Subject: Suction pool cleaner for home pools

Hello,

We make pool hoses and fittings, and our dealers want a suction-side cleaner to sell with them. Families buy it, so it should look like a turtle. We plan on 30,000 a year.

It must live off the pool's own filter pump, 550 W and 6,000 litres an hour at up to 0.3 bar of suction, with no power of its own. It should roam the whole floor unattended, down to 2.5 m, for about three hours a day and 200 days a year. It should land upright, come back down from walls, and not stay caught on steps and ladders. The hose must not wind itself up. Leaves, twigs, seeds and pebbles up to 5 mm have to go through to the filter.

It joins our 38 mm (1-1/2 in) sectional hose. The hose's push cuff fits a taper that falls from 38.8 to 36.2 mm over about 50 mm. Owners haul the cleaner out by that hose, so allow for a pull of 100 N along it.

For our cartons, keep it within 650 mm long, 520 mm wide and 400 mm high without the hose, and under 1.8 kg dry. Chlorinated water and full sun must not harm it, and nothing hard may rub on a vinyl liner. An owner should be able to take out whatever clogs or wears in the water's path without tools.

We mould, extrude, stamp, turn, bend tube and assemble in house. Around us are toolmakers, foundries, rubber and foam converters, platers, and stockists of tube, bar, seals and fasteners.

Regards,
Product manager, pool accessories

---

**Motion from a stream of water**

All I have to work with is 6,000 l/h and 0.3 bar. That is 1.67 l/s × 30 kPa = 50 W at the very most, so a turbine with geared feet would have power enough. But its blades would stand in the way of every twig, and its gears would run in grit. A hinged flapper that interrupts the flow is simpler, though its pivot still sits in the dirt. I choose a soft tube, pinched flat at its waist. The flow sucks its lips shut, suction in a chamber round it pulls them open, and nothing in the path has a pivot.

The water path above the lips is PVC tube of 25 × 1.5 mm. Its 22 mm bore has 380 mm², so full flow runs at 4.4 m/s. The 300 mm pipe holds 0.11 kg of water, which carries about 0.5 N·s each time the lips stop it. The tube has to slope, so that part of this jolt acts along the floor.

The carton sets the slope. From its datum near the floor to the hose end the tube is 493 mm long. At 60 degrees the cleaner would stand about 434 mm high, over the 400 allowed. At 20 degrees it would be about 664 mm long, over the 650. At 44 degrees it is 354 high and 562 long, and cos 44° leaves 72% of the jolt along the floor.

The diaphragm is TPU of 60 Shore A with a 2 mm wall, and its lips rest 10 mm apart. The inner perimeter at the waist is 69 mm, so even pressed quite flat it is 34.5 + 4 = 38.5 mm wide, in a chamber of 41.6 mm. I estimate 5 to 6 pulses a second. Suction reaches the chamber through the ring gap between the inner pipe and an outer one, at least 2.5 mm wide. Three lugs near the top keep the two pipes apart.

At 5 Hz, three hours a day and 200 days make 10.8 million folds a year. I therefore make the folds full rounds, and treat the diaphragm as a wearing part.

**Holding the floor, and leaving it**

A soft disc spreads the suction over the floor and passes small steps. It is TPU of 80 Shore A, 430 mm across, with ten pleats whose tips sweep 460 mm as it turns. A pressure difference of only 100 Pa over its 0.145 m² would press with 14.5 N. A small rigid skirt would have less area and would put a hard edge on the liner.

The disc turns freely in a groove of a TPU foot pad, with 0.5 mm of axial play. The pad's sole is a ring of lugs. The slots between them are 9.5 mm high and open about 1,400 mm² in all, 3.7 times the pipe's bore. Two more inlets at the heel feed the pulse when the sole is choked.

For righting I put a foam float high in the turtle's head and a steel slug behind the foot. The slug is 25 × 32 mm, which is 15.7 cm³ or 123 g. Trapped air would upset this balance, so head, legs and the room round the drive all have flood or vent holes. I estimate 1.8 N of weight under water, less 0.35 N lifted by the hose. What is left bears about 44 mm behind the disc's centre, and the sole ends at √(52² − 16²) = 49.5 mm. That margin is thin.

A free wheel of 298 mm round the upper tube rolls along walls and rails that it meets. It is HDPE, with five spokes, and its hub snaps over a bead on the collar.

**Hauling it out by the hose**

The turtle's skin should not carry the pull, so a chassis tube inside it does. The outer pipe has a flange, which runs between an acetal bush in the chassis's mouth and an acetal washer under a screwed collar. I consider ball bearings, but the collar's race has 630 mm², so 100 N gives only 0.16 MPa. Plain faces will do, and sand can't jam balls that aren't there. With 5 N of hose tug, friction of 0.2 and a mean radius of 23 mm, the swivel drags with 0.02 N·m. The same tug square to the pipe bears on the collar's bore and the nose's seat, and makes it about 0.04.

The collar's thread bears on about 0.65 mm of depth over two turns, some 240 mm², or 0.4 MPa. The chassis stands on the foot flange with four screws. The tube's axis passes within about 1 mm of the middle of their pattern, so each screw sees about 17 N of pull and 18 N of shear. If the owner hauls square to the pipe, 100 N at the tip gives 15.5 N·m just above the collar. On a section modulus of 1,835 mm³ that is 8.4 MPa, about a fifth of ASA's yield stress of some 40 MPa.

**Materials and moulds**

At 30,000 a year, injection moulds suit nearly everything, and the shapes have to draw. Most hard pieces in the sun are ASA, which weathers well; the collar and the wheel are UV-stabilised grades. The body is two straight-pull halves that close round the chassis. The shell, eyes and legs are separate black mouldings, so no paint is needed. Collar and cassette are PP, because their internal threads are shallow enough to strip off a plain core; an unscrewing core would make a slower and more complicated tool. The inner pipe is stock tube, sawn and grooved. The slug is sawn bar, zinc plated and sealed into its capsule. Screws are stainless 316 and the O-ring is EPDM, all bought. There are no cables, and the only hose is the customer's own.

Acetal, as the bush, the thrust washer and the cantilever ring now are, is the wrong choice for pool water: free chlorine attacks it, and cracks it where it is under stress. Before release the first two must become HDPE, like the wheel, and the ring PP, like the cassette; PP is softer, so the ring's grip on the inner pipe has to be tested.

**Putting it together, and clearing a twig**

The slug is sealed in its holder, and legs, eyes and float go into the body halves. The chassis is screwed to the foot flange, and the halves close round it and the weight's arm with nine screws. The shell snaps on.

Apart from this, the inner pipe goes into the diaphragm and the retaining ring over the joint. The pair enters the cassette from below, a slotted cantilever ring drops round the pipe, and the outer pipe screws down on it with its O-ring. The washer follows. The bush and the whole drive then drop into the chassis, and collar, wheel, foot pad and disc go on.

To clear a blockage, the owner turns the collar by its six finger scallops and lifts the drive out. The cassette's widest part is 51.7 mm and passes the bush's 52.4 mm bore. With the outer pipe unscrewed, the inner pipe can be pushed down out of the cantilever ring, and the diaphragm comes out with it. To change the diaphragm, the retaining ring slides off.

**Against the brief**

- Pump, 550 W, 6,000 l/h, 0.3 bar: to be tested. Pulse rate, step length and how much of the floor it covers need a tank.
- Size: met. 562 × 460 × 354 mm, with the disc at its worst angle.
- Mass under 1.8 kg: 1.55 kg by estimate, to be weighed.
- Pebbles and seeds of 5 mm: met with the disc in its moulded shape. The tightest place is about 6.6 mm high, under the inner ends of the pleats. How far suction makes the disc sag is to be tested.
- Leaves and twigs: to be tested.
- Hose fit: met. The taper is 38.8 to 36.2 mm over 51 mm.
- Pull of 100 N: met along the pipe. The swivel's 0.16 MPa, the collar thread's 0.4 and about 0.3 round the foot screws' threads are far below the 20 MPa or more at which these plastics yield. A sideways haul with the foot caught loads the foot screws far harder. That, the grip of the push cuff and the snapped foot pad are to be tested.
- 2.5 m depth: 25 kPa puts only about 0.2 MPa in the capsule's 2.1 mm ASA wall. The foam's loss of lift is to be tested.
- Landing upright, and return from walls: to be tested. Without its hose the cleaner leans back on the disc. If it sinks without being tilted, air pockets cut its weight to about 1.1 N. Those pockets must be found and vented before release, and if the load then bears past the heel, a changed arm must bring the slug forward.
- Steps and ladders: to be tested. The wheel is narrower than the disc, so at the sides it meets only what stands in over the disc.
- Hose not winding up: swivel drag is 0.02 to 0.04 N·m by calculation. Whether the hose turns it before twisting is to be tested, with grit.
- Liner: met on the floor, where only TPU touches. On walls the HDPE wheel touches too; it should roll and not rub, which is to be tested.
- Sun and chlorine: not met while three pieces are acetal. The other materials are chosen for both, to be tested over a season.
- Three hours a day for 200 days: the diaphragm's life is to be tested.
- Clearing without tools: no screw has to come out, but the hand force at the collar, the outer pipe and both rings is to be tested.
- A turtle's look: met, with head, eyes, shell and four legs.
- 30,000 a year: met by the processes chosen. At an assumed minute a shot, 30,000 shots keep a mould busy for 500 hours.

design.py (build123d, millimetres) builds the pieces and their assembly, and ends with product, the parts list, where each made piece names the folder of its shop programs. Its other words: bodies: what moves as one, the first standing still; joins: how the copies of a body hold; joints: a tree, each at 0 in the pose drawn; order: each copy with the way it comes from, and how far; show: about six seconds of the product at work; yearly: how many are made in a year; spec: the ratings, loads, sizes and flows of such a product. Part 1 of 2:

FILE: design.py
"""Turtle suction pool cleaner: a diaphragm drive in a sloping tube, on a pleated disc."""
import functools
import math
from bisect import bisect
from itertools import accumulate

from build123d import *


# ---------------------------------------------------------------- layout
# A station is a distance up the suction tube's axis from its datum; "up" is square to that axis, toward the shell.
LEAN = 44
DATUM = (-35, 0, -1)  # station 0, ahead of the disc's centre
WALL = 2.2
DRAFT = math.tan(math.radians(1))
CORE_DRAFT = math.tan(math.radians(0.55))
PIN_DRAFT = math.tan(math.radians(0.7))
FLANGE_SLOPE = math.tan(math.radians(6))  # of round faces that side halves form
STRIP_DRAFT = math.tan(math.radians(1.1))  # of bores whose thread strips off the core
ALONG = Vector(math.cos(math.radians(LEAN)), 0, math.sin(math.radians(LEAN)))
UP = Vector(-ALONG.Z, 0, ALONG.X)
TUBE = Location(DATUM, (0, 90 - LEAN, 0))  # z is the station
SIDE = Location(Plane(DATUM, x_dir=ALONG, z_dir=(0, -1, 0)))  # station, up, left
BACK = Location(Plane(DATUM, x_dir=ALONG, z_dir=UP))  # station, right, up
FLOOR = TUBE.inverse()  # the floor's frame within TUBE
UPRIGHT = SIDE.inverse() * Location(Plane.XZ)  # the floor's x and z within SIDE
BASE = (Align.CENTER, Align.CENTER, Align.MIN)
# Moulded threads, shallow enough to strip off a core: lead, depth, and the ridge's width at root and crest
LEAD, THREAD_DEPTH, RIDGE = 3, 1, (1.9, 0.7)
THREAD_GAP = 0.35  # between a crest and the root that it faces

# ---------------------------------------------------------------- disc
DISC_R, DISC_EDGE, DISC_TURN = 215, 2.5, -2.5
HUB_BORE_R, HUB_R, HUB_LOW, HUB_TOP = 50.4, 72, 9.7, 12.7
HUB_BEAD = (4, 0.6)  # width of the ring round the hub, and depth of the dish within it
CONE_R, CONE_TOP = 74, 11.8
PLEATS, PLEAT_TIP_R, PLEAT_TIP_Z, PLEAT_HALF, PLEAT_ROOT = 10, 230, 12.2, 19, (108, 9.2)
RIBS, RIB_PITCH, RIB_HALF = 5, 10.7, (4, 2)
RIB_CREST = [(147, 5.6), (160, 10.3), (219, 5.2)]  # radius, height
DISC_HOLES = [(116, 14, 18, 10), (82, 12, 0, 5), (162, 7, 6, 10), (162, 7, 30, 10)]  # radius, diameter, first angle, count

# ---------------------------------------------------------------- foot pad, foot flange and chassis
PAD_R, PAD_NECK_R, PAD_MOUTH_R = 54, 50, 45.5
# The sole is a ring of lugs: the slots between them are open up to the disc, and take five sixths of the flow
SOLE_R, SOLE_TOP, SOLE_LIP, TREAD_R = 57, 9.5, 2.2, 52
TREAD_SLOTS, TREAD_SLOT_W, HEEL_SLOT_W = 8, 18, 32
LEDGE_LOW, LEDGE_TOP = 13, 16.3
LEDGE = [(18, 50), (43, 44), (62, 15), (62.5, 0)]
HEEL = [(38, 32), (45, 29), (60.5, 13), (61, 0)]
HEEL_INLET = [(22, LEDGE_TOP), (36, LEDGE_TOP), (42, 25), (22, 25)]  # x, z; it keeps the pulse going when the sole is choked
FLANGE = [(-75.5, 0), (-75, 18), (-36, 54), (-3.5, 60), (17, 60), (46, 44), (48, 34), (66, 20), (66.5, 0)]
FLANGE_LOW, FLANGE_TOP, FLANGE_WALL, FLANGE_EDGE_R = 27.5, 37.5, 2.5, (4, 2.4)  # the rim's upper and lower round
FLANGE_WIDEST = FLANGE_LOW + 2.8
PAD_TOP = FLANGE_TOP - FLANGE_WALL  # the pad seals under the flange
TAB_LOW = 13.7
EAR_X, EAR_Y, EAR_T, EAR_SCREW_PITCH = 6, 32, 2.5, 32
EAR_SCREWS = [(EAR_X + i * EAR_SCREW_PITCH / 2, j * EAR_Y) for i in (-1, 1) for j in (-1, 1)]
EAR_WASHER = (9, 0.8)  # diameter and thickness, captive on the screw
PILOT_PLAY, COVER_LAP = 0.15, 2.5  # the flange's opening locates the chassis, whose plate covers the gap
SPIGOT_R, SPIGOT_LOW = 50, 26
HOOK_X, HOOK_W, HOOK_Y, HOOK_TOP, HOOK_BARB = 7, 14, 56.7, 18.5, 1.6  # a hook behind each tab holds the pad
SEAT, SEAT_T, SEAT_BORE_R = 50, 2.5, 19.3
CHASSIS_END, CHASSIS_BORE_R, STOP_R = 300, 27.1, 31.6
COLLAR_THREAD, COLLAR_THREAD_AT = 60, 278.8
# A hole in each side, high within the body's neck, lets the air out of the room round the drive, which would lift it
AIR_HOLE_D, AIR_HOLE_AT = 4, (265, 17)  # station, up
# Pips in the collar ratchet past a lug on the chassis, and lock it wherever it comes tight
CLICK_AT, CLICK_ANGLE, CLICK_R, CLICKS, CLICK_PITCH = 275.4, -90, (1.5, 0.9), 5, 15

# ---------------------------------------------------------------- body
NECK_END, NECK_R, RING_R, RING_FROM = 274, 32.5, 35.8, 256
# station, belly, crown, half width, height of the widest line
HULL = [(37.5, 32, 50, 11, 42), (44, 15, 58, 23, 42), (56, -8, 64, 35, 42), (72, -25, 68, 45, 42),
        (97, -36.5, 70, 54, 41), (120, -42.5, 70, 58, 40), (143, -45, 70, 59, 40), (165, -42.5, 70, 58, 40),
        (185, -37.5, 69, 55, 39), (203, -34.5, 66, 50.5, 34), (219, -33, 60, 44.5, 24), (233, -32.5, 50, 38.5, 12),
        (246, -32.5, 37, 34.2, 2), (260, -32.5, 32.5, 33.2, 0)]
HULL_NOSE = (35.5, 42)
# upright: a point of the crown (x, z), a point of the throat (x, z), half width
HEAD = [(-73.5, 221.5, -72, 202.5, 10.5), (-60, 232.5, -58.5, 194.8, 18.5), (-42, 243.3, -42, 188.2, 25),
        (-25, 249.3, -23, 185.6, 28), (-10, 251.8, 3, 190.5, 27.5), (5, 252.3, 29, 205.3, 24.5),
        (29, 251.2, 48, 209.8, 22), (53, 247.8, 62, 211, 21), (76, 242.6, 74, 209.7, 21),
        (98, 231, 84, 205, 22), (112, 215.5, 91, 196, 24.5), (121.5, 199, 95, 183, 29),
        (126.5, 183, 98, 167, 33)]
SNOUT, HEAD_FULL = (-77, 211), 2.3
FOLDS, FOLD_H = (6, 7), 1.2  # the rows at which the neck has a crease
MOUTH = [(-34, 184.5), (-15.5, 193), (-20.5, 187.2), (-19, 181)]
MOUTH_DEPTH, MOUTH_LINE = 1, [(-21, 190.2), (-8.5, 201.5), (3.5, 213), (-5.5, 198.8), (-17, 188.8)]
SKIRT = [(-58.3, 33, 61, 33, 47), (-45.8, 45, 60, 45, 40), (-32.4, 58, 57, 58, 30)]
SEAM = (128, 36.5, 850, 3)  # the shell's seat: lowest station, its height, radius, degrees of fall to the sides
PANEL_LINES = [(61, 55), (97, 6.5), (139.5, 55), (182, 55), (224.5, 55), (252.5, 25)]  # station, height of the upper end
PANEL_LINE_W, GROOVE_DEPTH = 1.5, 0.7
NECK_BLEND, EYE_BLEND, EYE_MOUND_R = 6, 3, 18.8
VENTS, VENT_FIRST, VENT_PITCH, VENT_RISE, VENT_SIZE = 5, (106.5, -29.8), 6.1, -1.4, (2.6, 10.5)
SADDLES = (143, 205)
EYE_AT, EYE_SEAT, EYE_R, EYE_H, EYE_HOLE_R, PRONG_W = (-29.5, 226), 29.5, 14, 10, 9, 5.5
# station, up, half length, half width, angle, height of the base, its rise along station and up, height of the dome
LEGS = {"front": (220.5, 0.5, 37.5, 23, -8, 32.7, -0.23, 0.33, 21), "rear": (101.5, 6.5, 34.5, 19.5, -14, 45, 0.27, 0.34, 18)}
LEG_WALL = 2
# Two flat pegs locate and clock each leg, and fit it one way only: share of its half length, and offset across it
LEG_PEGS, PEG_SIZE, PEG_PLAY, PEG_SLOT = [(-0.72, 3), (0.66, 3)], (5.5, 1.2), 0.1, 0.6
TABS, TAB_W, TAB_DROP, TAB_BARB = (108.3, 202.3), 7, 7.5, 0.7
SCREW_D, SCREW_PILOT, SCREW_CLEAR, SCREW_SINK, SCREW_SEAT = 2.9, 2.3, 3.5, 6.2, 4.5
POST_R, BOSS_R, BOSS_PILOT = 4.7, 3.2, 1.5
SCREW_L, SCREW_HEAD = 13, (5.5, 2.4)
# Float and slug leave 1.8 N under water; less the 0.35 N by which the rising hose lifts, that bears within the sole
FLOAT_FROM, FLOAT_TO = 12, 90
# Holes that let head and legs flood and drain, so that the float is all that lifts
FLOOD_D, HEAD_VENTS = 3, [(FLOAT_FROM - 14, 251), (FLOAT_TO + 3, 232), (-40, 189)]

# ---------------------------------------------------------------- shell
DOME_AT, DOME_HALF, DOME_R = (143, 29), 101, 56
BRIM = [(34.5, 0), (37.5, 13), (46, 26.5), (60, 39), (79, 49), (100, 55.7), (122, 59.2), (145, 60.2), (168, 58.7), (191, 54.7), (213, 46),
        (233, 33), (247, 16), (251, 0)]
BRIM_EDGE, BRIM_H, BRIM_LAND = 2.6, 7.5, 4.2
COWL = [(36, 227, 40, 33), (76, 244, 15, 25)]  # up, station of the centre, half length, half width
COWL_EDGE = [(217, 79), (240, 58), (243.5, 51), (244, 30)]
PLATE_LINES = [[(103, 0), (103, 5), (134, 30), (167, 5), (167, 0)], [(103, 5), (85, 19), (72, 26), (59, 31)],
               [(167, 5), (181, 13), (197, 26), (219, 37)]]
BRIM_SCALES = [s for s, _ in BRIM[3:-3]]

# ---------------------------------------------------------------- weight
ARM_AT, ARM_RIBS, ARM_PITCH, ARM_HALF, ARM_WEB, ARM_RIB_T = 162, 3, 13.5, 9, 3, 2.8
SOCKET_UP, SOCKET_TILT = -47.5, 9
SOCKET_LIP, ROOT_T, ROOT_PLAY = 3.2, 3.2, 0.15
TONGUE_SCREWS, TONGUE_BOSS_R = [(-8, 11.8), (8, 11.8)], 3.8  # from the socket's face
CAPSULE_UP, CAPSULE_R, CAPSULE_HALF, CAP_H, CAP_SPIGOT = -87.5, 15, 24.5, 10, 8
DIRECTOR = 0.4  # the ridge that the ultrasonic weld melts; the caps are drawn standing on it
SLUG_D, SLUG_L = 25, 32

# ---------------------------------------------------------------- drive
NOSE, NOSE_BORE_R = 46, 16.2
SHOULDER = SEAT + SEAT_T + 2.5  # the nose slides in its seat: the lengths of chassis and drive set no play
LEDGE_AT, CASSETTE_END, CHAMBER_R, CANTILEVER_R = 202, 238, 21.7, 22.5
PIPE_THREAD, PIPE_THREAD_AT, PIPE_LOW = 47, 218.5, 212
ORING_D, ORING_CORD, ORING_AT, ORING_ROOM = 45, 2, 234.2, (1.6, 2.7)  # the groove's depth to the bore, and its width
ORING_STRETCH = 0.25  # of its radius, so that it sits tight in its groove
GLAND_R = ORING_D / 2 + ORING_STRETCH + ORING_ROOM[0]
DIAPHRAGM_AT, DIAPHRAGM_L, DIAPHRAGM_WALL, CUFF_R, OUTLET_R = 43, 155, 2, 16, 15
# Height, half width and half depth. The folds are full rounds, which spread the bending. At the waist the lips rest 10 apart;
# the flow sucks them shut, 36 wide in a chamber of 41.6, and the chamber pulls them open to about 21.
LIPS = [(12, 14.9, 14.6), (24, 14.5, 13.5), (44, 15.1, 10.3), (66, 16.4, 7), (86, 15.9, 8), (110, 14.3, 11.8), (130, 13.9, 13.4),
        (141, 13.7, 13.4)]
VALVE_RIBS, VALVE_RIB_CREST = (-8, -4, 0, 4, 8), (84, 103, 124, 136)  # across the lips; the heights at which their crest turns
STRETCH = 0.3  # of the outlet's radius, over the inner pipe
RETAINER_AT, RETAINER_L, RETAINER_R, RETAINER_LIP = 146, 5, 14.4, 0.4  # the ring's bore, and the lip that it passes
BEAD_AT, BEAD_GROOVE_W, BEAD_SQUEEZE = DIAPHRAGM_AT + RETAINER_AT + RETAINER_L / 2, 3, 0.3  # the bead that seals on the inner pipe
INNER_D, INNER_WALL, INNER_AT, INNER_L, INNER_CHAMFER = 25, 1.5, 183, 300, 0.6  # metric PVC tube 25 x 1.5
GRIP_AT, GRIP_W, GRIP_DEPTH, FINGERS, FINGER_T, FINGER_SLOT = 213.7, 2, 0.6, 6, 1.3, 7
# The swivel: the outer pipe's flange runs on flat cones, between a bush in the chassis's mouth and a washer under the collar.
WASHER_R, WASHER_T, BUSH_BORE_R, BUSH_SEAT_R, BUSH_SPIGOT, BUSH_T = 25, 2.4, 26.2, 27.4, 2.5, 1.5
THRUST_AT, THRUST_R, THRUST_T = CHASSIS_END + BUSH_T, 28.7, 2.5
END_FLOAT = 0.7
RACE = THRUST_AT + THRUST_T + WASHER_T + END_FLOAT  # the collar's face that takes the hose's pull

# ---------------------------------------------------------------- outer pipe, collar and deflector
PIPE_R, JOURNAL_R, PIPE_TIP, PIPE_TIP_BORE_R = 18.5, 19.5, 493, 15
CUFF_FROM, CUFF_D = 441, (38.8, 36.2)  # taper for the push cuff of 38 mm (1-1/2 in) sectional pool hose
COLLAR_BULGE, COLLAR_SHOULDER, COLLAR_END, COLLAR_SLEEVE_R = (292, 34.2), 309.5, 335, 22.2
COLLAR_NECK_R, COLLAR_BEAD_R, COLLAR_BEAD = 26.5, 28.3, (313.6, 316.6)
SCALLOPS, COLLAR_LINE = 6, 307  # the station of the groove into which they run out
WHEEL_AT, WHEEL_R, WHEEL_INNER_R, WHEEL_SECTION, WHEEL_TURN = 332, 146.5, 70.5, (5, 6.4), 8
SPOKES, SPOKE_SECTION, SPOKE_BLEND = 5, (3.6, 4.6), 4
WHEEL_HUB_R, WHEEL_HUB_LOW, WHEEL_HUB_WALL, NOTCHES, NOTCH_W, NOTCH_TOP = 31.2, 310.5, 2.4, 6, 9, 323.6
WHEEL_BARB_W, WHEEL_CATCH = 12, 0.65


# ================================================================ sketches and lofts
def outline(points, plane=Plane.XZ):
    """A closed polygon; on Plane.XZ its points are radius and height."""
    return plane * Face(Wire.make_polygon([(x, y, 0) for x, y in points]))


def both_sides(points):
    return points + [(x, -y) for x, y in points[::-1] if y]


def both_hands(solids):
    return [*solids, *(solid.mirror(Plane.XZ) for solid in solids)]


def moved_in(points, by):
    """A closed outline, each side moved inward."""
    ring = [Vector(*p) for p in points]
    hand = math.copysign(1, sum(a.cross(b).Z for a, b in zip(ring, ring[1:] + ring[:1])))
    inward = [Vector(0, 0, hand).cross(b - a).normalized() for a, b in zip(ring, ring[1:] + ring[:1])]
    return [tuple(p + (m + n) * (by / (1 + m.dot(n))))[:2] for p, m, n in zip(ring, inward[-1:] + inward[:-1], inward)]


def tapered(points, low, high, draft=DRAFT, plane=Plane.XY):
    """A polygon raised from low to high, narrowing by the draft."""
    ends = [outline(p, plane.offset(z)).outer_wire() for p, z in ((points, low), (moved_in(points, abs(high - low) * draft), high))]
    return Solid.make_loft(ends, ruled=True)


def oblong(x, y, length, width):
    return [(x + i * length / 2, y + j * width / 2) for i, j in ((-1, -1), (1, -1), (1, 1), (-1, 1))]


def slot(length, width):
    """The outline of a slot along x, with full round ends."""
    with BuildSketch() as sketch:
        SlotOverall(length, width)
    return sketch.wire()


def pin(x, y, radius, low, high, draft=CORE_DRAFT):
    """A round post along z, narrowing by the draft from low to high."""
    return Solid.make_cone(radius, radius - abs(high - low) * draft, abs(high - low), Plane((x, y, low), z_dir=(0, 0, high - low)))


def below(z):
    return Solid.make_box(700, 700, 100, Plane((-300, -300, z - 100)))


def turned(points, base=0):
    """A profile of radius and station, for a piece whose origin lies at the base station."""
    return outline([(r, s - base) for r, s in points])


def ridge(root, crest, low, turns):
    """The turns of a right-hand thread's ridge from radius root to radius crest, whose middle starts at height low."""
    foot = root + math.copysign(0.4, root - crest)
    section = outline([(-foot, -RIDGE[0] / 2), (-root, -RIDGE[0] / 2), (-crest, -RIDGE[1] / 2), (-crest, RIDGE[1] / 2),
                       (-root, RIDGE[0] / 2), (-foot, RIDGE[0] / 2)])
    turn = Solid.sweep(section, Rot(Z=180) * Wire([Edge.make_helix(LEAD, LEAD, crest)]), is_frenet=True)
    return [Pos(Z=low + k * LEAD) * turn for k in range(turns)]


def outside_thread(diameter, low):
    return ridge(diameter / 2 - THREAD_DEPTH - 0.1, diameter / 2 - 0.1, low, 3)


def inside_thread(diameter, low, side):
    """The mate of an outside thread that starts at low; drawn tight, it bears on the flank of that side."""
    crest = diameter / 2 - THREAD_DEPTH - 0.1 + THREAD_GAP
    flank = (sum(RIDGE) - (RIDGE[0] - RIDGE[1]) * THREAD_GAP / THREAD_DEPTH) / 2 + 0.02
    return ridge(crest + THREAD_DEPTH, crest, low + side * flank, 2)


def upright(x, z):
    return tuple((UPRIGHT * Pos(x, z)).position)[:2]


def blend(rows, t):
    """The row at t on a smooth curve through all rows but the first and the last."""
    k = min(int(t), len(rows) - 4)
    t -= k
    return [b + t * (c - a + t * (2 * a - 5 * b + 4 * c - d + t * (3 * (b - c) + d - a))) / 2 for a, b, c, d in zip(*rows[k:k + 4])]


def arch(x0, y0, x1, y1, half, share=0.5, full=2.15, steps=14):
    """Points of a half section on the line from (x0, y0) to (x1, y1), 1 below the parting, widest at that share of the line."""
    a, way = Vector(x0, y0, -1), Vector(x1 - x0, y1 - y0, 0)
    fine = []
    for k in range(121):
        c, s = math.cos(k * math.pi / 120), math.sin(k * math.pi / 120)
        r = (abs(c) ** full + abs(s) ** full) ** (-1 / full)
        fine.append(a + way * (share - c * r * (share if c > 0 else 1 - share) * (1 - 2 * DRAFT * s)) + Vector(0, 0, (half + 1) * s * r))
    run = [0, *accumulate((q - p).length for p, q in zip(fine, fine[1:]))]
    spots = [(bisect(run, s := run[-1] * k / steps) - 1, s) for k in range(1, steps)]
    return [fine[0], *(fine[i] + (fine[i + 1] - fine[i]) * ((s - run[i]) / (run[i + 1] - run[i])) for i, s in spots), fine[-1]]


def bow(points):
    return Edge.make_spline(points, parameters=list(range(len(points))))


def closed(points):
    return Wire([bow(points), Edge.make_line(points[-1], points[0])])


def padded(rows, tip):
    """Rows with one more at each end for blend; with a tip, the first end rounds off to that point."""
    first = rows[0]
    ahead = [(*first[2:4], *first[:2], -first[4] - 2, *first[5:]),
             (*tip, *tip, -1, *first[5:])] if tip else [[2 * a - b for a, b in zip(*rows[:2])]]
    return [*ahead, *rows, [2 * a - b for a, b in zip(rows[-1], rows[-2])]]


def half_body(rows, inset=0.0):
    """A smooth solid on the parting through padded rows of arches, moved in by inset."""
    places = [0.06 if rows[1][4] < 0 else 0] + [k / 2 for k in range(1, 2 * (len(rows) - 3) + 1)]
    sections = []
    for t in places:
        here, before, after = (arch(*blend(rows, t + d)) for d in (0, -0.03, 0.03))
        hand = math.copysign(1, (here[-1] - here[0]).cross(after[0] + after[-1] - before[0] - before[-1]).Z)
        across = [Vector(0, 0, 1), *(b - a for a, b in zip(here, here[2:])), Vector(0, 0, -1)]
        points = [p + (q - o).cross(way).normalized() * (hand * inset) for p, o, q, way in zip(here, before, after, across)]
        if t in (places[0], places[-1]):
            square = (points[-1] - points[0]).cross(Vector(0, 0, 1)).normalized()
            points = [p - square * (p - points[0]).dot(square) for p in points]
        sections.append(closed(points))
    return Solid.make_loft(sections).cut(below(-0.5)).solid()


def band(rows, steps):
    """A short length of a half body with a crease in it: each step is a place along the rows, and how far it is sunk there."""
    sections = []
    for t, sink in steps:
        x0, y0, x1, y1, half, *form = blend(rows, t)
        way = Vector(x1 - x0, y1 - y0).normalized() * sink
        sections.append(closed(arch(x0 + way.X, y0 + way.Y, x1 - way.X, y1 - way.Y, half - sink, *form)))
    return Solid.make_loft(sections, ruled=True)


HULL_ROWS = padded([(s, low, s, top, half, (wide - low) / (top - low)) for s, low, top, half, wide in HULL], HULL_NOSE)
HEAD_ROWS = padded([(*upright(x0, z0), *upright(x1, z1), half, 0.5, HEAD_FULL) for x0, z0, x1, z1, half in HEAD], upright(*SNOUT))
SKIRT_ROWS = padded([(*upright(x0, z0), *upright(x1, z1), half) for x0, z0, x1, z1, half in SKIRT], None)


@functools.cache
def hull(inset=0.0):
    return half_body(HULL_ROWS, inset)


@functools.cache
def head(inset=0.0):
    return half_body(HEAD_ROWS, inset)


def panel_line(station, top):
    """A V-groove round the belly, up to that height."""
    place = lambda s: bisect(range(1000 * len(HULL)), s, key=lambda k: blend(HULL_ROWS, k / 1000)[0]) / 1000
    vee = band(HULL_ROWS, [(place(station + k * PANEL_LINE_W), GROOVE_DEPTH * (-1 if k else 1)) for k in (-1, 0, 1)])
    return Solid.make_box(1.7 * PANEL_LINE_W, top + 55, 80, Plane((station - 0.85 * PANEL_LINE_W, -55, -0.8))) - vee


def depth_of(solid, x, y):
    """How far a half body stands out from the parting at that place."""
    return max(p.Z for p, _ in solid.find_intersection_points(Axis((x, y, 0), (0, 0, 1))))


def seam_height(station, side):
    at, low, radius, fall = SEAM
    return low + radius - math.sqrt((radius + abs(side) * math.tan(math.radians(fall))) ** 2 - (station - at) ** 2)


def above_seam():
    """All that lies on the shell's side of its seat, in SIDE."""
    at, low, radius, fall = SEAM
    wider = 80 * math.tan(math.radians(fall))
    section = outline([(radius - 120, -80), (radius + wider, -80), (radius, 0), (radius + wider, 80), (radius - 120, 80)])
    return Pos(at, low + radius) * Rot(Z=-100) * Solid.revolve(section, 20, Axis.Z)


def chassis_r(station):
    """The outside of the chassis tube."""
    return CHASSIS_BORE_R + WALL - (CHASSIS_END - station) * CORE_DRAFT


def about_axis(points):
    """A ring round the tube's axis in SIDE, from radius and station."""
    return Solid.revolve(outline([(s, r) for r, s in points], Plane(x_dir=(1, 0, 0), origin=(0, 0, 0), z_dir=(0, 1, 0))), 360, Axis.X)


# ================================================================ disc and foot pad
def disc_top(radius):
    return CONE_TOP + (DISC_EDGE - CONE_TOP) * (radius - CONE_R) / (DISC_R - CONE_R)


def pleat(drop):
    """One pleat as a tent along x, lowered by drop."""
    (root, root_z), rings = PLEAT_ROOT, []
    ridge = lambda r: root_z + (PLEAT_TIP_Z - root_z) * (r - root) / (PLEAT_TIP_R - root)
    fall = (ridge(DISC_R) - DISC_EDGE) / PLEAT_HALF
    for r in (root - 18, PLEAT_TIP_R + 15):
        top = ridge(r) - drop
        rings.append(outline(both_sides([(top, 0), (top - 0.2, 1), (-3, (top + 3) / fall)]),
                             Plane((r, 0, 0), x_dir=(0, 0, 1), z_dir=(1, 0, 0))).outer_wire())
    return Solid.make_loft(rings, ruled=True)


def disc_rib(y, drop):
    """One hollow rib along x: its outside, or with a drop the groove under it."""
    foot, crest = (h - 0.75 * drop for h in RIB_HALF)
    rings = [outline([(top - drop, y + crest), (top - drop - 5.5, y + foot), (top - drop - 5.5, y - foot), (top - drop, y - crest)],
                     Plane((r + drop, 0, 0), x_dir=(0, 0, 1), z_dir=(-1, 0, 0))).outer_wire() for r, top in RIB_CREST]
    return Solid.make_loft(rings, ruled=True)


def disc_folds(drop):
    ribs = [Rot(Z=180 / PLEATS) * disc_rib((k - (RIBS - 1) / 2) * RIB_PITCH, drop * 0.9) for k in range(RIBS)]
    return [Rot(Z=k * 360 / PLEATS) * f for k in range(PLEATS) for f in (pleat(drop), *ribs)]


def disc_skin():
    bead_w, bead_h = HUB_BEAD
    with BuildPart() as skin:
        revolve(outline([(0, -2), (DISC_R + 3, -2), (DISC_R + 3, disc_top(DISC_R + 3)), (CONE_R, CONE_TOP),
                         (HUB_R, HUB_TOP), (HUB_R - bead_w / 2, HUB_TOP), (HUB_R - bead_w, HUB_TOP - bead_h),
                         (PAD_R + bead_w, HUB_TOP - bead_h), (PAD_R + 1, HUB_TOP), (0, HUB_TOP)]), Axis.Z)
        add(disc_folds(0))
        with BuildSketch(Plane.XY.offset(-1)):
            Circle(DISC_R)
            with PolarLocations(0, PLEATS):
                Polygon(*both_sides([(DISC_R - 4, -PLEAT_HALF - 3), (PLEAT_TIP_R, -1)]), align=None)
            Circle(HUB_BORE_R, mode=Mode.SUBTRACT)
            for radius, diameter, first, count in DISC_HOLES:
                with PolarLocations(radius, count, first):
                    Circle(diameter / 2, mode=Mode.SUBTRACT)
        extrude(amount=2 * HUB_TOP, mode=Mode.INTERSECT)
    return skin.part


def disc_room():
    with BuildPart() as room:  # underside
        revolve(outline([(0, -6), (DISC_R + 40, -6), (DISC_R + 40, 0), (DISC_R, 0), (HUB_R - 6, HUB_LOW), (0, HUB_LOW)]), Axis.Z)
        add(disc_folds(DISC_EDGE + 0.2))
    return room.part


def make_disc():
    with BuildPart() as disc:
        add(disc_skin())
        add(disc_room(), mode=Mode.SUBTRACT)
    return disc.part


def foot_pad_mouth():
    """The pad's inside, with a pocket in the heel."""
    with BuildPart() as mouth:
        revolve(outline([(0, 0), (PAD_MOUTH_R + 1.5, 0), (PAD_MOUTH_R, SOLE_TOP), (PAD_MOUTH_R + 0.5, LEDGE_TOP),
                         (SPIGOT_R - 0.4, LEDGE_TOP), (SPIGOT_R - 0.15, SPIGOT_LOW), (SPIGOT_R - 0.05, PAD_TOP - 1),
                         (SPIGOT_R + 0.7, PAD_TOP), (0, PAD_TOP)]), Axis.Z)
        add(tapered(moved_in(both_sides([(25, 38), *HEEL[1:]]), 3.6), PAD_TOP, LEDGE_TOP))
    return mouth.part


def make_foot_pad():
    with BuildPart() as pad:
        revolve(outline([(0, 0), (TREAD_R, 0), (TREAD_R + 0.5, SOLE_TOP - SOLE_LIP - 1), (SOLE_R, SOLE_TOP - SOLE_LIP), (SOLE_R, SOLE_TOP),
                         (PAD_NECK_R, SOLE_TOP), (PAD_NECK_R, LEDGE_LOW), (PAD_R, LEDGE_LOW), (PAD_R, PAD_TOP), (0, PAD_TOP)]), Axis.Z)
        extrude(outline(both_sides(LEDGE), Plane.XY.offset(LEDGE_LOW)), LEDGE_TOP - LEDGE_LOW, dir=(0, 0, 1))
        extrude(outline(both_sides(HEEL), Plane.XY.offset(LEDGE_LOW)), PAD_TOP - LEDGE_LOW, dir=(0, 0, 1))
        lugs = [(HOOK_Y, HOOK_TOP), (HOOK_Y, HOOK_TOP + 2), (SPIGOT_R + 1, HOOK_TOP + 10)]
        extrude(outline([*lugs, *((-y, z) for y, z in lugs[::-1])], Plane.YZ.offset(HOOK_X)), HOOK_W / 2, both=True)
        add(foot_pad_mouth(), mode=Mode.SUBTRACT)
        add([tapered(HEEL_INLET, hand * 60, hand * 12, 0, Plane.XZ) for hand in (1, -1)], mode=Mode.SUBTRACT)
        # slots for water and debris in the sole, the widest at the heel
        for k in range(TREAD_SLOTS):
            add(Rot(Z=k * 360 / TREAD_SLOTS) * tapered(oblong(PAD_NECK_R, 0, 30, TREAD_SLOT_W if k else HEEL_SLOT_W), -1, SOLE_TOP, 0.1),
                mode=Mode.SUBTRACT)
    return pad.part


# ================================================================ foot flange and chassis
def chassis_section(z):
    """Where the chassis tube passes the height z: the x of its middle, its half length and its half width."""
    station = (z - DATUM[2]) / ALONG.Z
    half, lean = chassis_r(station) / ALONG.Z, CORE_DRAFT * ALONG.X / ALONG.Z
    return DATUM[0] + station * ALONG.X + half * lean, half, chassis_r(station)


def make_foot_flange():
    plan, under = both_sides(FLANGE), FLANGE_TOP - FLANGE_WALL
    tip = FLANGE_TOP + EAR_T - SCREW_L
    with BuildPart() as flange:
        add([tapered(plan, FLANGE_WIDEST, z) for z in (FLANGE_TOP, FLANGE_LOW)])
        fillet(flange.edges().group_by(Axis.Z)[-1], FLANGE_EDGE_R[0])
        fillet(flange.edges().group_by(Axis.Z)[0], FLANGE_EDGE_R[1])
        add(tapered(moved_in(plan, 3), FLANGE_LOW, under, 0.06), mode=Mode.SUBTRACT)
        with BuildPart(mode=Mode.PRIVATE) as tab:
            (front, side), (rear, _) = FLANGE[3:5]
            add(tapered([(front, side - 3.2), (rear, side - 2.8), (rear, side), (front, side)], FLANGE_WIDEST, TAB_LOW, CORE_DRAFT))
            add(tapered(oblong((front + rear) / 2, HOOK_Y - 0.5, rear - front + 0.4, HOOK_BARB + 1), under + 0.5, FLANGE_LOW))
            barb = [(side - 2, TAB_LOW), (side - 2.4, TAB_LOW), (HOOK_Y - HOOK_BARB, HOOK_TOP - 0.8), (HOOK_Y - HOOK_BARB, HOOK_TOP),
                    (side - 2, HOOK_TOP)]
            extrude(outline(barb, Plane.YZ.offset(HOOK_X)), HOOK_W / 2, both=True)
        add(both_hands(tab.solids()))
        # spigot for the foot pad
        revolve(outline([(SPIGOT_R - 2.1, under + 1), (SPIGOT_R - 1.9, SPIGOT_LOW), (SPIGOT_R - 0.7, SPIGOT_LOW),
                         (SPIGOT_R - 0.1, SPIGOT_LOW + 1), (SPIGOT_R + 0.02, under + 1)]), Axis.Z)
        # opening and screw bosses for the chassis
        with BuildSketch(Plane.XY.offset(under)):
            for x, length, width in (chassis_section(under), chassis_section(FLANGE_TOP)):
                with Locations((x, 0)):
                    Ellipse(length + PILOT_PLAY, width + PILOT_PLAY)
        extrude(amount=FLANGE_WALL, mode=Mode.SUBTRACT)
        add([pin(x, y, BOSS_R, under + FLANGE_WALL / 2, tip - 2.5, DRAFT) for x, y in EAR_SCREWS])
        add([pin(x, y, SCREW_PILOT / 2 + 0.1, FLANGE_TOP, tip - 1, PIN_DRAFT) for x, y in EAR_SCREWS], mode=Mode.SUBTRACT)
    return flange.part


def neck_stop(radius):
    """The cone on which the body's neck bears on the chassis."""
    return radius, NECK_END - WALL - (radius - chassis_r(NECK_END)) * FLANGE_SLOPE


def chassis_plate():
    """The plate that lies on the foot flange and shuts its opening, with an ear for two screws at each side; in the floor's frame."""
    middle, length, width = chassis_section(FLANGE_TOP - FLANGE_WALL / 2)
    thick, reach = EAR_T + EAR_Y * CORE_DRAFT, EAR_Y + EAR_WASHER[0] / 2
    with BuildPart() as plate:
        with BuildSketch(Plane.XY.offset(FLANGE_TOP)):
            with Locations((middle, 0)):
                Ellipse(length + FLANGE_WALL / 2 + COVER_LAP, width + COVER_LAP)
            with Locations((EAR_X, 0)):
                Trapezoid(EAR_SCREW_PITCH + EAR_WASHER[0] + 3, reach, 89, align=(Align.CENTER, Align.MIN))
            for x, y in EAR_SCREWS[1::2]:
                with Locations((x, y - SCREW_CLEAR / 2)):
                    Trapezoid(SCREW_CLEAR + 0.2, EAR_WASHER[0], 89, rotation=180, align=(Align.CENTER, Align.MAX), mode=Mode.SUBTRACT)
        extrude(amount=thick)
        add(tapered(oblong(middle, FLANGE_TOP, 3 * length, 2 * thick), 0, -reach - 1, CORE_DRAFT, Plane.XZ), mode=Mode.INTERSECT)
        mirror(about=Plane.XZ)
    return plate.part


def air_holes():
    """The holes through both sides of the chassis tube, along the pull of its mould."""
    return both_hands([FLOOR * SIDE * pin(*AIR_HOLE_AT, AIR_HOLE_D / 2, CHASSIS_BORE_R / 2, STOP_R, -DRAFT)])


def chassis_tube():
    """The tube within the body that holds the drive."""
    bore = lambda s: chassis_r(s) - WALL
    root, under_stop = COLLAR_THREAD / 2 - THREAD_DEPTH - 0.05, NECK_END - 2 * WALL - 0.5
    recess = CHASSIS_END - BUSH_SPIGOT - 0.8
    with BuildPart() as chassis:
        revolve(outline([(0, 15), (chassis_r(15) - 0.1, 15), (chassis_r(SEAT + 20), SEAT + 20), (chassis_r(under_stop), under_stop),
                         (STOP_R, under_stop + 0.4), neck_stop(STOP_R), neck_stop(root), (root, CHASSIS_END - 0.3),
                         (root - 0.3, CHASSIS_END), (0, CHASSIS_END)]), Axis.Z)
        add(outside_thread(COLLAR_THREAD, COLLAR_THREAD_AT))
        with PolarLocations(root - 0.65, 1, CLICK_ANGLE + 2.8), Locations(Pos(Z=CLICK_AT)):
            Cylinder(CLICK_R[0], 1.6)
        add(FLOOR * chassis_plate())
        add(below(SEAT) & FLOOR * below(FLANGE_TOP - FLANGE_WALL), mode=Mode.SUBTRACT)
        # the mouth, the seat of the cassette's nose, the bore, and the seat of the bush
        revolve(outline([(0, 10), (bore(SEAT) + 0.7, 10), (bore(SEAT), SEAT), (SEAT_BORE_R, SEAT), (SEAT_BORE_R, SEAT + SEAT_T - 0.5),
                         (SEAT_BORE_R + 0.5, SEAT + SEAT_T), (bore(SEAT + SEAT_T), SEAT + SEAT_T), (bore(recess), recess),
                         (BUSH_SEAT_R, recess + 0.3), (BUSH_SEAT_R + 0.03, CHASSIS_END), (0, CHASSIS_END)]), Axis.Z, mode=Mode.SUBTRACT)
    return chassis.part


def make_chassis():
    with BuildPart() as chassis:
        add(chassis_tube())
        add(air_holes(), mode=Mode.SUBTRACT)
    return chassis.part


# ================================================================ body halves
# Screws from the right side: their places, and the half length of the lugs outside the body.
LUGS = [(*upright(57.5, 42.6), 14), (188.5, -37, 14), (233, -34.8, 11)]
FLOAT_POST = upright(42, 229)
POSTS = LUGS + [(*place, 0) for place in (upright(-35, 47), upright(103, 213), FLOAT_POST, upright(-60, 212))]
SOCKET = Location((ARM_AT, SOCKET_UP, 0), (0, 0, SOCKET_TILT))  # the face that the weight's arm stands on
SOCKET_HALF, ROOT_HALF = (ARM_RIBS - 1) * ARM_PITCH / 2 + 2.5, 7
WEIGHT_POSTS = [tuple((SOCKET * Pos(x, y)).position)[:2] for x, y in TONGUE_SCREWS]  # they clamp the arm's tongue
BODY_SCREWS = [post[:2] for post in POSTS] + WEIGHT_POSTS


@functools.cache
def leg_seat(leg):
    """The flat inside the body that a leg's screw bears on."""
    return round(depth_of(hull(WALL), *LEGS[leg][:2]) - 2, 1)


def under_leg(leg, share, across):
    """A place under a leg: a share of its half length along it, and a distance across it."""
    s, up, half, _, angle = LEGS[leg][:5]
    return tuple((Location((s, up, 0), angle) * Pos(share * half, across)).position)[:2]


def peg_shape(leg, peg, steps, slack=0.0):
    """A leg's peg or its hole: each step is a height above the inside of the body's wall, and what the peg gains there all round."""
    x, y = under_leg(leg, *peg)
    wall, (width, thick) = depth_of(hull(WALL), x, y), PEG_SIZE
    gains = [(z, 2 * (gain + z * CORE_DRAFT)) for z, gain in steps]
    return Solid.make_loft([Location((x, y, wall + z), LEGS[leg][4] + 90) * slot(width + more, thick + more + slack) for z, more in gains],
                           ruled=True)


def peg_holes(leg):
    """One hole fits its peg all round; the other has room along the leg."""
    return [peg_shape(leg, peg, [(-2.5, PEG_PLAY), (8, PEG_PLAY)], slack) for peg, slack in zip(LEG_PEGS, (0, PEG_SLOT))]


@functools.cache
def tab_place(station):
    """The top of a shell tab's window: its height, and the inside of the wall there with its slant."""
    up = seam_height(station, depth_of(hull(), station, SEAM[1])) - 2
    inner = [depth_of(hull(WALL), station + k * TAB_W / 2, up) for k in (-1, 1)]
    return up, sum(inner) / 2, (inner[1] - inner[0]) / TAB_W


def eye_ring(points):
    return Pos(*upright(*EYE_AT)) * Solid.revolve(outline(points), 360, Axis.Z)


def eye_mound():
    rim = (EYE_R + 1, EYE_SEAT + 1.2)
    with BuildPart() as mound:
        with BuildSketch(Plane.XZ):
            with BuildLine():
                Polyline(rim, (0, rim[1]), (0, 3), (EYE_MOUND_R, 3))
                Bezier((EYE_MOUND_R, 3), (EYE_MOUND_R - 0.6, EYE_SEAT - 6), (EYE_MOUND_R - 0.2, EYE_SEAT + 0.5), rim)
            make_face()
        revolve(axis=Axis.Z)
    return Pos(*upright(*EYE_AT)) * mound.part


def junction(part, *solids):
    """The edges of a part along which these solids meet."""
    return [edge for edge in part.edges() if edge.center().Z > 2 and all(solid.shell().distance_to(edge @ 0.5) < 0.001 for solid in solids)]


@functools.cache
def body_skin():
    """The outside of a body half, with its grooves and windows."""
    with BuildPart() as skin:
        add(hull())
        add([panel_line(*line) for line in PANEL_LINES], mode=Mode.SUBTRACT)
        add(half_body(SKIRT_ROWS))
        add(above_seam(), mode=Mode.SUBTRACT)
        # head, with its eye, creases and mouth
        add(head())
        fillet(junction(skin, hull(), head()), NECK_BLEND)
        mound = add(eye_mound())
        fillet(junction(skin, mound, head()), EYE_BLEND)
        add(eye_ring([(0, 15), (EYE_HOLE_R, 15), (EYE_HOLE_R, EYE_SEAT - 0.5), (EYE_HOLE_R + 0.5, EYE_SEAT), (EYE_R + 0.4, EYE_SEAT),
                      (EYE_R + 0.5, EYE_SEAT + 2), (0, EYE_SEAT + 2)]), mode=Mode.SUBTRACT)
        add([band(HEAD_ROWS, [(t - 0.17, 0.8), (t, -FOLD_H), (t + 0.3, 0.8)]) for t in FOLDS])
        add(UPRIGHT * tapered(MOUTH_LINE, -3, 40, 0) - head(MOUTH_DEPTH), mode=Mode.SUBTRACT)
        add(UPRIGHT * tapered(MOUTH, -3, 25, -DRAFT), mode=Mode.SUBTRACT)
        # ring under the collar
        add(about_axis([(0, RING_FROM), (RING_R - 0.9, RING_FROM), (RING_R, RING_FROM + 2), (RING_R, RING_FROM + 8),
                        (RING_R - 0.7, RING_FROM + 11.5), (RING_R - 1.4, RING_FROM + 12), (RING_R - 1.4, RING_FROM + 13),
                        (NECK_R + 0.6, NECK_END - 0.6), (NECK_R, NECK_END), (0, NECK_END)]))
        # socket of the weight's arm, with a bead over each of its ribs
        add(SOCKET * tapered(oblong(0, 6, 2 * SOCKET_HALF - 1, 12), -1, ARM_HALF + 1))
        add([SOCKET * tapered(oblong((k - (ARM_RIBS - 1) / 2) * ARM_PITCH, 6.2, 6, 12), -1, ARM_HALF + 3) for k in range(ARM_RIBS)])
        add([pin(x, y, POST_R, -1, half, DRAFT) for x, y, half in POSTS if half])
        vents = [tapered(oblong(VENT_FIRST[0] + k * VENT_PITCH, VENT_FIRST[1] + k * VENT_RISE, *VENT_SIZE), 4, 45, -CORE_DRAFT)
                 for k in range(VENTS)]
        windows = [tapered(oblong(s, up - (TAB_DROP - 2) / 2, TAB_W + 0.6, TAB_DROP - 2), inner - 4, inner + 8, -CORE_DRAFT) for s in TABS
                   for up, inner, _ in [tab_place(s)]]
        holes = [pin(*LEGS[leg][:2], SCREW_CLEAR / 2, leg_seat(leg) - 1, 70, -CORE_DRAFT) for leg in LEGS]
        floods = [under_leg(leg, 0.3 * k, 0.6 * k * LEGS[leg][3]) for leg in LEGS for k in (-1, 1)]
        holes += [pin(x, y, FLOOD_D / 2, depth_of(hull(WALL), x, y) - 3, 70, -CORE_DRAFT) for x, y in floods]
        holes += [hole for leg in LEGS for hole in peg_holes(leg)]
        add(vents + windows + holes, mode=Mode.SUBTRACT)
        add(UPRIGHT * Solid.make_box(200, 30, 120, Plane((-100, FLANGE_TOP - 30, -50))), mode=Mode.SUBTRACT)
        add(below(0), mode=Mode.SUBTRACT)
    return skin.part


@functools.cache
def body_room():
    """The inside of a body half, less its ribs and pads."""
    with BuildPart() as room:
        add(hull(WALL))
        add(half_body(SKIRT_ROWS, WALL))
        add(head(WALL))
        lip = chassis_r(NECK_END) + 0.05
        add(about_axis([(0, RING_FROM + WALL), (RING_R - WALL - 0.2, RING_FROM + WALL), (RING_R - WALL - 0.2, RING_FROM + 9),
                        (STOP_R + 0.7, RING_FROM + 11), neck_stop(STOP_R + 0.5), neck_stop(lip), (lip, NECK_END + 4), (0, NECK_END + 4)]))
        add(UPRIGHT * tapered(moved_in(MOUTH, -2), -3, 28, -DRAFT), mode=Mode.SUBTRACT)
        add(eye_ring([(0, 8), (EYE_MOUND_R - 2, 8), (EYE_MOUND_R - 2.6, EYE_SEAT - 6.5), (EYE_R + 1, EYE_SEAT - WALL),
                      (0, EYE_SEAT - WALL)]))
        # pocket and slot for the root of the weight's arm
        add(SOCKET * tapered(oblong(0, SOCKET_LIP + 6, 2 * SOCKET_HALF - 5.4, 12), -1, ROOT_HALF + 0.6))
        add(SOCKET * tapered(oblong(0, 1, 2 * SOCKET_HALF - 7.6, 8), -1, ARM_WEB / 2 + ROOT_PLAY, 0.06))
        # saddle ribs that bear on the chassis tube
        for s in SADDLES:
            rib = tapered(oblong(s, -14, WALL, 72), 65, 2, CORE_DRAFT)
            add(rib - about_axis([(0, s - 3), (chassis_r(s - 3) + 0.05, s - 3), (chassis_r(s + 3) + 0.05, s + 3),
                                  (0, s + 3)]) - tapered(oblong(s, 0, 6, 120), 0, 14, 0), mode=Mode.SUBTRACT)
        add([pin(*LEGS[leg][:2], BOSS_R + 0.6, leg_seat(leg), 70, -DRAFT) for leg in LEGS], mode=Mode.SUBTRACT)
        add(below(-0.5), mode=Mode.SUBTRACT)
    return room.part


def left_body_forms():
    """Outside and inside of the left half, which has the screws' bosses."""
    with BuildPart() as skin:
        add(body_skin())
        add([pin(x, y, BOSS_R, 0.5, -BOSS_PILOT) for x, y, _ in POSTS])
    with BuildPart() as room:
        add(body_room())
        add([pin(x, y, POST_R - 0.5, -2, half + 14, -DRAFT) if half else pin(x, y, BOSS_R, -2, 40, -CORE_DRAFT) for x, y, half in POSTS],
            mode=Mode.SUBTRACT)
        add([pin(x, y, SCREW_PILOT / 2 + 0.1, -3, (half or depth_of(body_skin(), x, y) - 1.6) - 1.6, PIN_DRAFT) for x, y, half in POSTS])
        add([pin(x, y, TONGUE_BOSS_R, ARM_WEB / 2, 40, -CORE_DRAFT) for x, y in WEIGHT_POSTS], mode=Mode.SUBTRACT)
        add([pin(x, y, SCREW_PILOT / 2 + 0.1, 0, depth_of(hull(WALL), x, y) - 1, PIN_DRAFT) for x, y in WEIGHT_POSTS])
    return skin.part, room.part


def right_body_forms():
    """Outside and inside of the right half, which has the screws' counterbores."""
    with BuildPart() as skin:
        add(body_skin())
        add([pin(x, y, SCREW_SINK / 2, SCREW_SEAT, 45, -CORE_DRAFT) for x, y in BODY_SCREWS], mode=Mode.SUBTRACT)
        mirror(about=Plane.XY, mode=Mode.REPLACE)
    with BuildPart() as room:
        add(body_room())
        add([pin(x, y, POST_R - 0.1, -2, (half or 26) + 14, -DRAFT) for x, y, half in POSTS], mode=Mode.SUBTRACT)
        # two lugs locate the halves; the lugs clamp on their faces, the other posts on the ends of their bosses
        add([pin(*post[:2], BOSS_R + (0.12 if post in LUGS[1:] else 0.4), -3, BOSS_PILOT + (0.2 if post in LUGS else 0)) for post in POSTS])
        add([UPRIGHT * tapered(oblong(x, z, FLOOD_D, 9), -1, FLOOD_D, 0.1) for x, z in HEAD_VENTS])
        add([pin(x, y, POST_R - 0.1, ARM_WEB / 2, 40, -CORE_DRAFT) for x, y in WEIGHT_POSTS], mode=Mode.SUBTRACT)
        add([pin(x, y, SCREW_CLEAR / 2, 0, SCREW_SEAT) for x, y in BODY_SCREWS])
        mirror(about=Plane.XY, mode=Mode.REPLACE)
    return skin.part, room.part


def hollowed(skin, room):
    with BuildPart() as piece:
        add(skin)
        add(room, mode=Mode.SUBTRACT)
    return piece.part


def make_left_body():
    return hollowed(*left_body_forms())


def make_right_body():
    return hollowed(*right_body_forms())

# ================================================================ shell, legs, eyes and float
def dome(inset):
    with BuildPart() as part:
        with BuildSketch(Plane.XZ.shift_origin((DOME_AT[0], 0, DOME_AT[1]))):
            Ellipse(DOME_HALF - inset, DOME_R - inset)
            Rectangle(3 * DOME_HALF, DOME_R + 1, align=(Align.CENTER, Align.MIN), mode=Mode.SUBTRACT)
        revolve(axis=Axis((0, 0, DOME_AT[1]), (1, 0, 0)))
    return part.part


def brim_lines(inward, edge, rise, inset):
    """Lines across the shell's brim: each climbs from edge above the seat at the outline to rise above it at the dome."""
    lines = []
    for s, y in moved_in(both_sides(BRIM), inward):
        seat = seam_height(s, y)
        fit = math.sqrt(1 - ((seat + rise - DOME_AT[1]) / (DOME_R - inset)) ** 2) / math.hypot((s - DOME_AT[0]) / (DOME_HALF - inset),
                                                                                               y / (DOME_R - inset))
        lines.append((Vector(s, y, seat + edge), Vector(DOME_AT[0] + (s - DOME_AT[0]) * fit, y * fit, seat + rise)))
    return lines


def brim(*sizes):
    scaled = lambda p, by, z: Vector(DOME_AT[0] + (p.X - DOME_AT[0]) * by, p.Y * by, z)
    rings = zip(*((scaled(a, 1.006, 24), a, a + (b - a) * 1.25, scaled(a, 0.6, 60)) for a, b in brim_lines(*sizes)))
    return Solid.make_loft([Wire([bow([*r[:len(BRIM)]]), bow([*r[len(BRIM) - 1:], r[0]])]) for r in rings], ruled=True)


def cowl(inset):
    return Solid.make_loft([Wire.make_ellipse(a - inset * 1.3, b - inset, Plane((s + inset * 0.1, 0, up))) for up, s, a, b in COWL],
                           ruled=True)


def on_wall(station, along, out, height):
    """A point at a tab's place: along the station, out from the inside of the body's wall, and its height; in BACK."""
    _, inner, slant = tab_place(station)
    return station + along, inner + along * slant + out, height


def hook(station):
    """A snap tab on the shell's right, which catches in a window of the body."""
    up, _, slant = tab_place(station)
    face, top, end = -0.15, up - 0.15, up + 2.3 - TAB_DROP
    section = [(face - 1.8, up + 5), (face, up + 5), (face, top), (TAB_BARB, top), (TAB_BARB, top - 1.6), (face, end), (face - 1.6, end)]
    return Solid.extrude(Face(Wire.make_polygon([on_wall(station, -TAB_W / 2, *p) for p in section])), (TAB_W, TAB_W * slant, 0))


def hook_relief(station):
    """The room of the slide that forms a tab's barb."""
    up, inner, _ = tab_place(station)
    ends = (-TAB_W / 2 - 1, TAB_W / 2 + 1)
    corners = [(a, up - 1) for a in ends] + [(a, seam_height(station + a, inner - 4) + 0.1) for a in ends[::-1]]
    return Solid.extrude(Face(Wire.make_polygon([on_wall(station, a, -0.8, z) for a, z in corners])), (0, 60, 0))


def shell_grooves():
    """The lines between the shell's plates, and between the scales of its brim."""
    with BuildSketch(Plane.XY.offset(20)) as pattern:
        for hand in (1, -1):
            for (s0, y0), (s1, y1) in (pair for line in PLATE_LINES for pair in zip(line, line[1:])):
                with Locations(Location(((s0 + s1) / 2, hand * (y0 + y1) / 2), math.degrees(math.atan2(hand * (y1 - y0), s1 - s0)))):
                    Rectangle(math.hypot(s1 - s0, y1 - y0) + 0.7, PANEL_LINE_W)
    above_brim = BACK.inverse() * SIDE * Pos(Y=BRIM_H + 0.6) * above_seam()
    plates = (Solid.extrude(pattern.sketch.face(), (0, 0, 80)) - dome(GROOVE_DEPTH)) & above_brim
    s, y = PLATE_LINES[0][2]
    r = DOME_R * math.sqrt(1 - ((s - DOME_AT[0]) / DOME_HALF) ** 2)
    vee = outline([(s - PANEL_LINE_W, r + GROOVE_DEPTH), (s, r - GROOVE_DEPTH + 0.1), (s + PANEL_LINE_W, r + GROOVE_DEPTH)])
    first, last = math.degrees(math.asin(y / r)), math.degrees(math.acos((SEAM[1] + BRIM_H - 2 - DOME_AT[1]) / r))
    scales = [Pos(Z=DOME_AT[1]) * Rot(X=a) * Solid.revolve(vee, last - first, Axis.X) for a in (first, -last)]
    for a, b in brim_lines(0, BRIM_EDGE, BRIM_H, 0):
        if a.X in BRIM_SCALES:
            across = Vector(0, 0, PANEL_LINE_W).cross((b - a).normalized())
            floor = [a - (b - a) * 0.3 - Vector(0, 0, GROOVE_DEPTH), b - (b - a) * 0.1 - Vector(0, 0, GROOVE_DEPTH)]
            scales.append(Solid.extrude(Face(Wire.make_polygon([p - across / 2
                                                                for p in (*floor, *(q + Vector(0, 0, 2) for q in floor[::-1]))])), across))
    return [*plates.solids(), *scales]


def shell_forms():
    """Outside and inside of the shell, in BACK."""
    to_back = BACK.inverse() * SIDE
    hooks = both_hands([hook(s) for s in TABS])
    with BuildPart() as skin:
        add([dome(0), brim(0, BRIM_EDGE, BRIM_H, 0), cowl(0)])
        add(to_back * tapered([*COWL_EDGE, (290, 30), (290, 79)], -60, 60, 0), mode=Mode.SUBTRACT)
        add(to_back * above_seam(), mode=Mode.INTERSECT)
        add(both_hands([hook_relief(s) for s in TABS]), mode=Mode.SUBTRACT)
        add(hooks)
    with BuildPart() as room:
        add([dome(WALL), brim(BRIM_LAND, 0.3, BRIM_H - 2.6, WALL), cowl(WALL)])
        add([below(25), *hooks], mode=Mode.SUBTRACT)
    return skin.part, room.part


def make_shell():
    with BuildPart() as shell:
        add(hollowed(*shell_forms()))
        add(shell_grooves(), mode=Mode.SUBTRACT)
    return shell.part


def leg_dome(leg, inset):
    """Half an ellipsoid on a base that slants as the body does under it."""
    s, up, a, b, angle, base, rise_s, rise_up, height = LEGS[leg]
    c, n, a, b = math.cos(math.radians(angle)), math.sin(math.radians(angle)), a - inset, b - inset * 0.9
    ball = Solid.make_sphere(1, angle1=-12 if inset else 0)
    return ball.transform_geometry(Matrix([[a * c, -b * n, 0, s], [a * n, b * c, 0, up],
                                           [a * (c * rise_s + n * rise_up), b * (c * rise_up - n * rise_s), height - inset, base]]))


def leg_pegs(leg, length):
    """The pegs from a leg's dome through the body's wall, with a lead-in."""
    return [peg_shape(leg, peg, [(-2.2, -0.25), (-1.2, 0), (length, 0)]) for peg in LEG_PEGS]


def leg_forms(leg):
    """Outside and inside of a left leg, in SIDE; its rim and boss lie on the body."""
    s, up = LEGS[leg][:2]
    with BuildPart() as skin:
        add([leg_dome(leg, 0), *leg_pegs(leg, 2 * WALL)])
    with BuildPart() as room:
        add(leg_dome(leg, LEG_WALL))
        add(pin(s, up, BOSS_R - 0.5, 25, 90, -DRAFT), mode=Mode.SUBTRACT)
        add(pin(s, up, SCREW_PILOT / 2 + 0.1, leg_seat(leg), depth_of(leg_dome(leg, LEG_WALL), s, up) - 0.4, PIN_DRAFT))
        add(hull(-0.03))
        add(leg_pegs(leg, LEGS[leg][-1] + 6), mode=Mode.SUBTRACT)
    return skin.part, room.part


@functools.cache
def left_leg(leg):
    return hollowed(*leg_forms(leg))


def right_leg(leg):
    with BuildPart() as piece:
        add(left_leg(leg))
        mirror(about=Plane.XY, mode=Mode.REPLACE)
    return piece.part


def make_left_front_leg():
    return left_leg("front")


def make_left_rear_leg():
    return left_leg("rear")


def make_right_front_leg():
    return right_leg("front")


def make_right_rear_leg():
    return right_leg("rear")


def cap_ball(radius, low, top, inset=0.0):
    """The ball whose cap stands on that radius at height low and reaches top, less inset."""
    size = (radius ** 2 + (top - low) ** 2) / (2 * (top - low))
    return Pos(Z=top - size) * Solid.make_sphere(size - inset)


def make_eye():
    stem, catch = EYE_HOLE_R - 0.15, -WALL - 0.2
    with BuildPart() as eye:
        add(cap_ball(EYE_R, 0, EYE_H))
        add([cap_ball(EYE_R, 0, EYE_H, LEG_WALL), below(0)], mode=Mode.SUBTRACT)
        with BuildPart(mode=Mode.PRIVATE) as prongs:
            revolve(outline([(stem - 1.4, 6.7), (stem + 0.7, 5), (stem + 0.6, 0), (stem, 0), (stem, catch), (stem + 0.65, catch),
                             (stem + 0.65, catch - 0.6), (stem - 0.3, catch - 2.6), (stem - 1.2, catch - 2.6)]), Axis.Z)
            add(Rot(Z=90) * tapered(oblong(0, 0, 2 * EYE_R, PRONG_W), EYE_H, -EYE_H), mode=Mode.INTERSECT)
        add(prongs.part)
    return eye.part


def make_float():
    """Closed-cell foam that fills the back of the head, round a screw post."""
    with BuildPart() as foam:
        add(head(WALL + 0.05))
        add(UPRIGHT * tapered(oblong((FLOAT_FROM + FLOAT_TO) / 2, SNOUT[1] + 10, FLOAT_TO - FLOAT_FROM, 90), 0, 40, 2 * DRAFT),
            mode=Mode.INTERSECT)
        add(pin(*FLOAT_POST, POST_R + 0.2, -2, 40, -DRAFT), mode=Mode.SUBTRACT)
        mirror(about=Plane.XY)
    return foam.part


# ================================================================ weight
HOLDER = Location((ARM_AT, CAPSULE_UP, 0))  # in SIDE
CAPSULE_BORE_R = SLUG_D / 2 + 0.15


def make_weight_holder():
    socket = HOLDER.inverse() * SOCKET
    with BuildPart() as holder:
        span = (ARM_RIBS - 1) * ARM_PITCH
        add(tapered(oblong(0, 25, span, 50), 0, ARM_WEB / 2))
        add([tapered(oblong((k - (ARM_RIBS - 1) / 2) * ARM_PITCH, 25, ARM_RIB_T, 50), 0, ARM_HALF) for k in range(ARM_RIBS)])
        add(socket * tapered(oblong(0, 10, 60, 20), 0, 20, -CORE_DRAFT), mode=Mode.SUBTRACT)
        # T-shaped root, which the body halves close on
        add(socket * tapered(oblong(0, SOCKET_LIP / 2, 2 * SOCKET_HALF - 8, SOCKET_LIP + 2), 0, ARM_WEB / 2))
        add(socket * tapered(oblong(0, SOCKET_LIP + ROOT_PLAY + ROOT_T / 2, 2 * SOCKET_HALF - 6, ROOT_T), 0, ROOT_HALF))
        # its tongue is clamped between two pairs of posts, so that the weight can't rattle
        reach = TONGUE_SCREWS[0][1] + TONGUE_BOSS_R + 0.4
        add(socket * tapered(oblong(0, (SOCKET_LIP + 1 + reach) / 2, 2 * SOCKET_HALF - 7, reach - SOCKET_LIP - 1), 0, ARM_WEB / 2))
        add([socket * pin(x, y, SCREW_CLEAR / 2, 0, ARM_WEB, -DRAFT) for x, y in TONGUE_SCREWS], mode=Mode.SUBTRACT)
        mirror(about=Plane.XY)
        Cylinder(CAPSULE_R, 2 * CAPSULE_HALF, rotation=(0, 90, 0))
        mouth = CAPSULE_BORE_R + CAPSULE_HALF * CORE_DRAFT
        add(about_axis([(0, -CAPSULE_HALF), (mouth, -CAPSULE_HALF), (CAPSULE_BORE_R, 0), (mouth, CAPSULE_HALF), (0, CAPSULE_HALF)]),
            mode=Mode.SUBTRACT)
    return holder.part


def make_weight_cap():
    spigot, rim = CAPSULE_BORE_R + (CAPSULE_HALF - CAP_SPIGOT) * CORE_DRAFT - 0.1, (CAPSULE_R + 0.2, 1.2)
    with BuildPart() as cap:
        add(cap_ball(*rim, CAP_H))
        add(below(rim[1]), mode=Mode.SUBTRACT)
        director = [(CAPSULE_R - 1 + r, z) for r, z in ((0.4, 0), (0.1, -DIRECTOR), (-0.1, -DIRECTOR), (-0.4, 0))]
        revolve(outline([(0, rim[1]), rim, (CAPSULE_R + 0.25, 0), *director, (spigot + CAP_SPIGOT * CORE_DRAFT, 0),
                         (spigot, 0.5 - CAP_SPIGOT), (spigot - 0.4, -CAP_SPIGOT), (0, -CAP_SPIGOT)]), Axis.Z)
        add(cap_ball(*rim, CAP_H, WALL) & pin(0, 0, spigot - 1.7, -CAP_SPIGOT, CAP_H, DRAFT), mode=Mode.SUBTRACT)
        # a second ridge melts against the slug and holds it still
        reach = SLUG_L / 2 - CAPSULE_HALF - DIRECTOR
        revolve(outline([(spigot - 0.5, -CAP_SPIGOT), (spigot - 0.9, reach), (spigot - 1.2, reach), (spigot - 1.6, -CAP_SPIGOT)]), Axis.Z)
    return cap.part


def make_ballast_slug():
    with BuildPart() as slug:
        Cylinder(SLUG_D / 2, SLUG_L)
    return slug.part


# ================================================================ drive
def dished(radius, start):
    """How far the swivel's cones rise from the radius start to that radius."""
    return (radius - start) * FLANGE_SLOPE
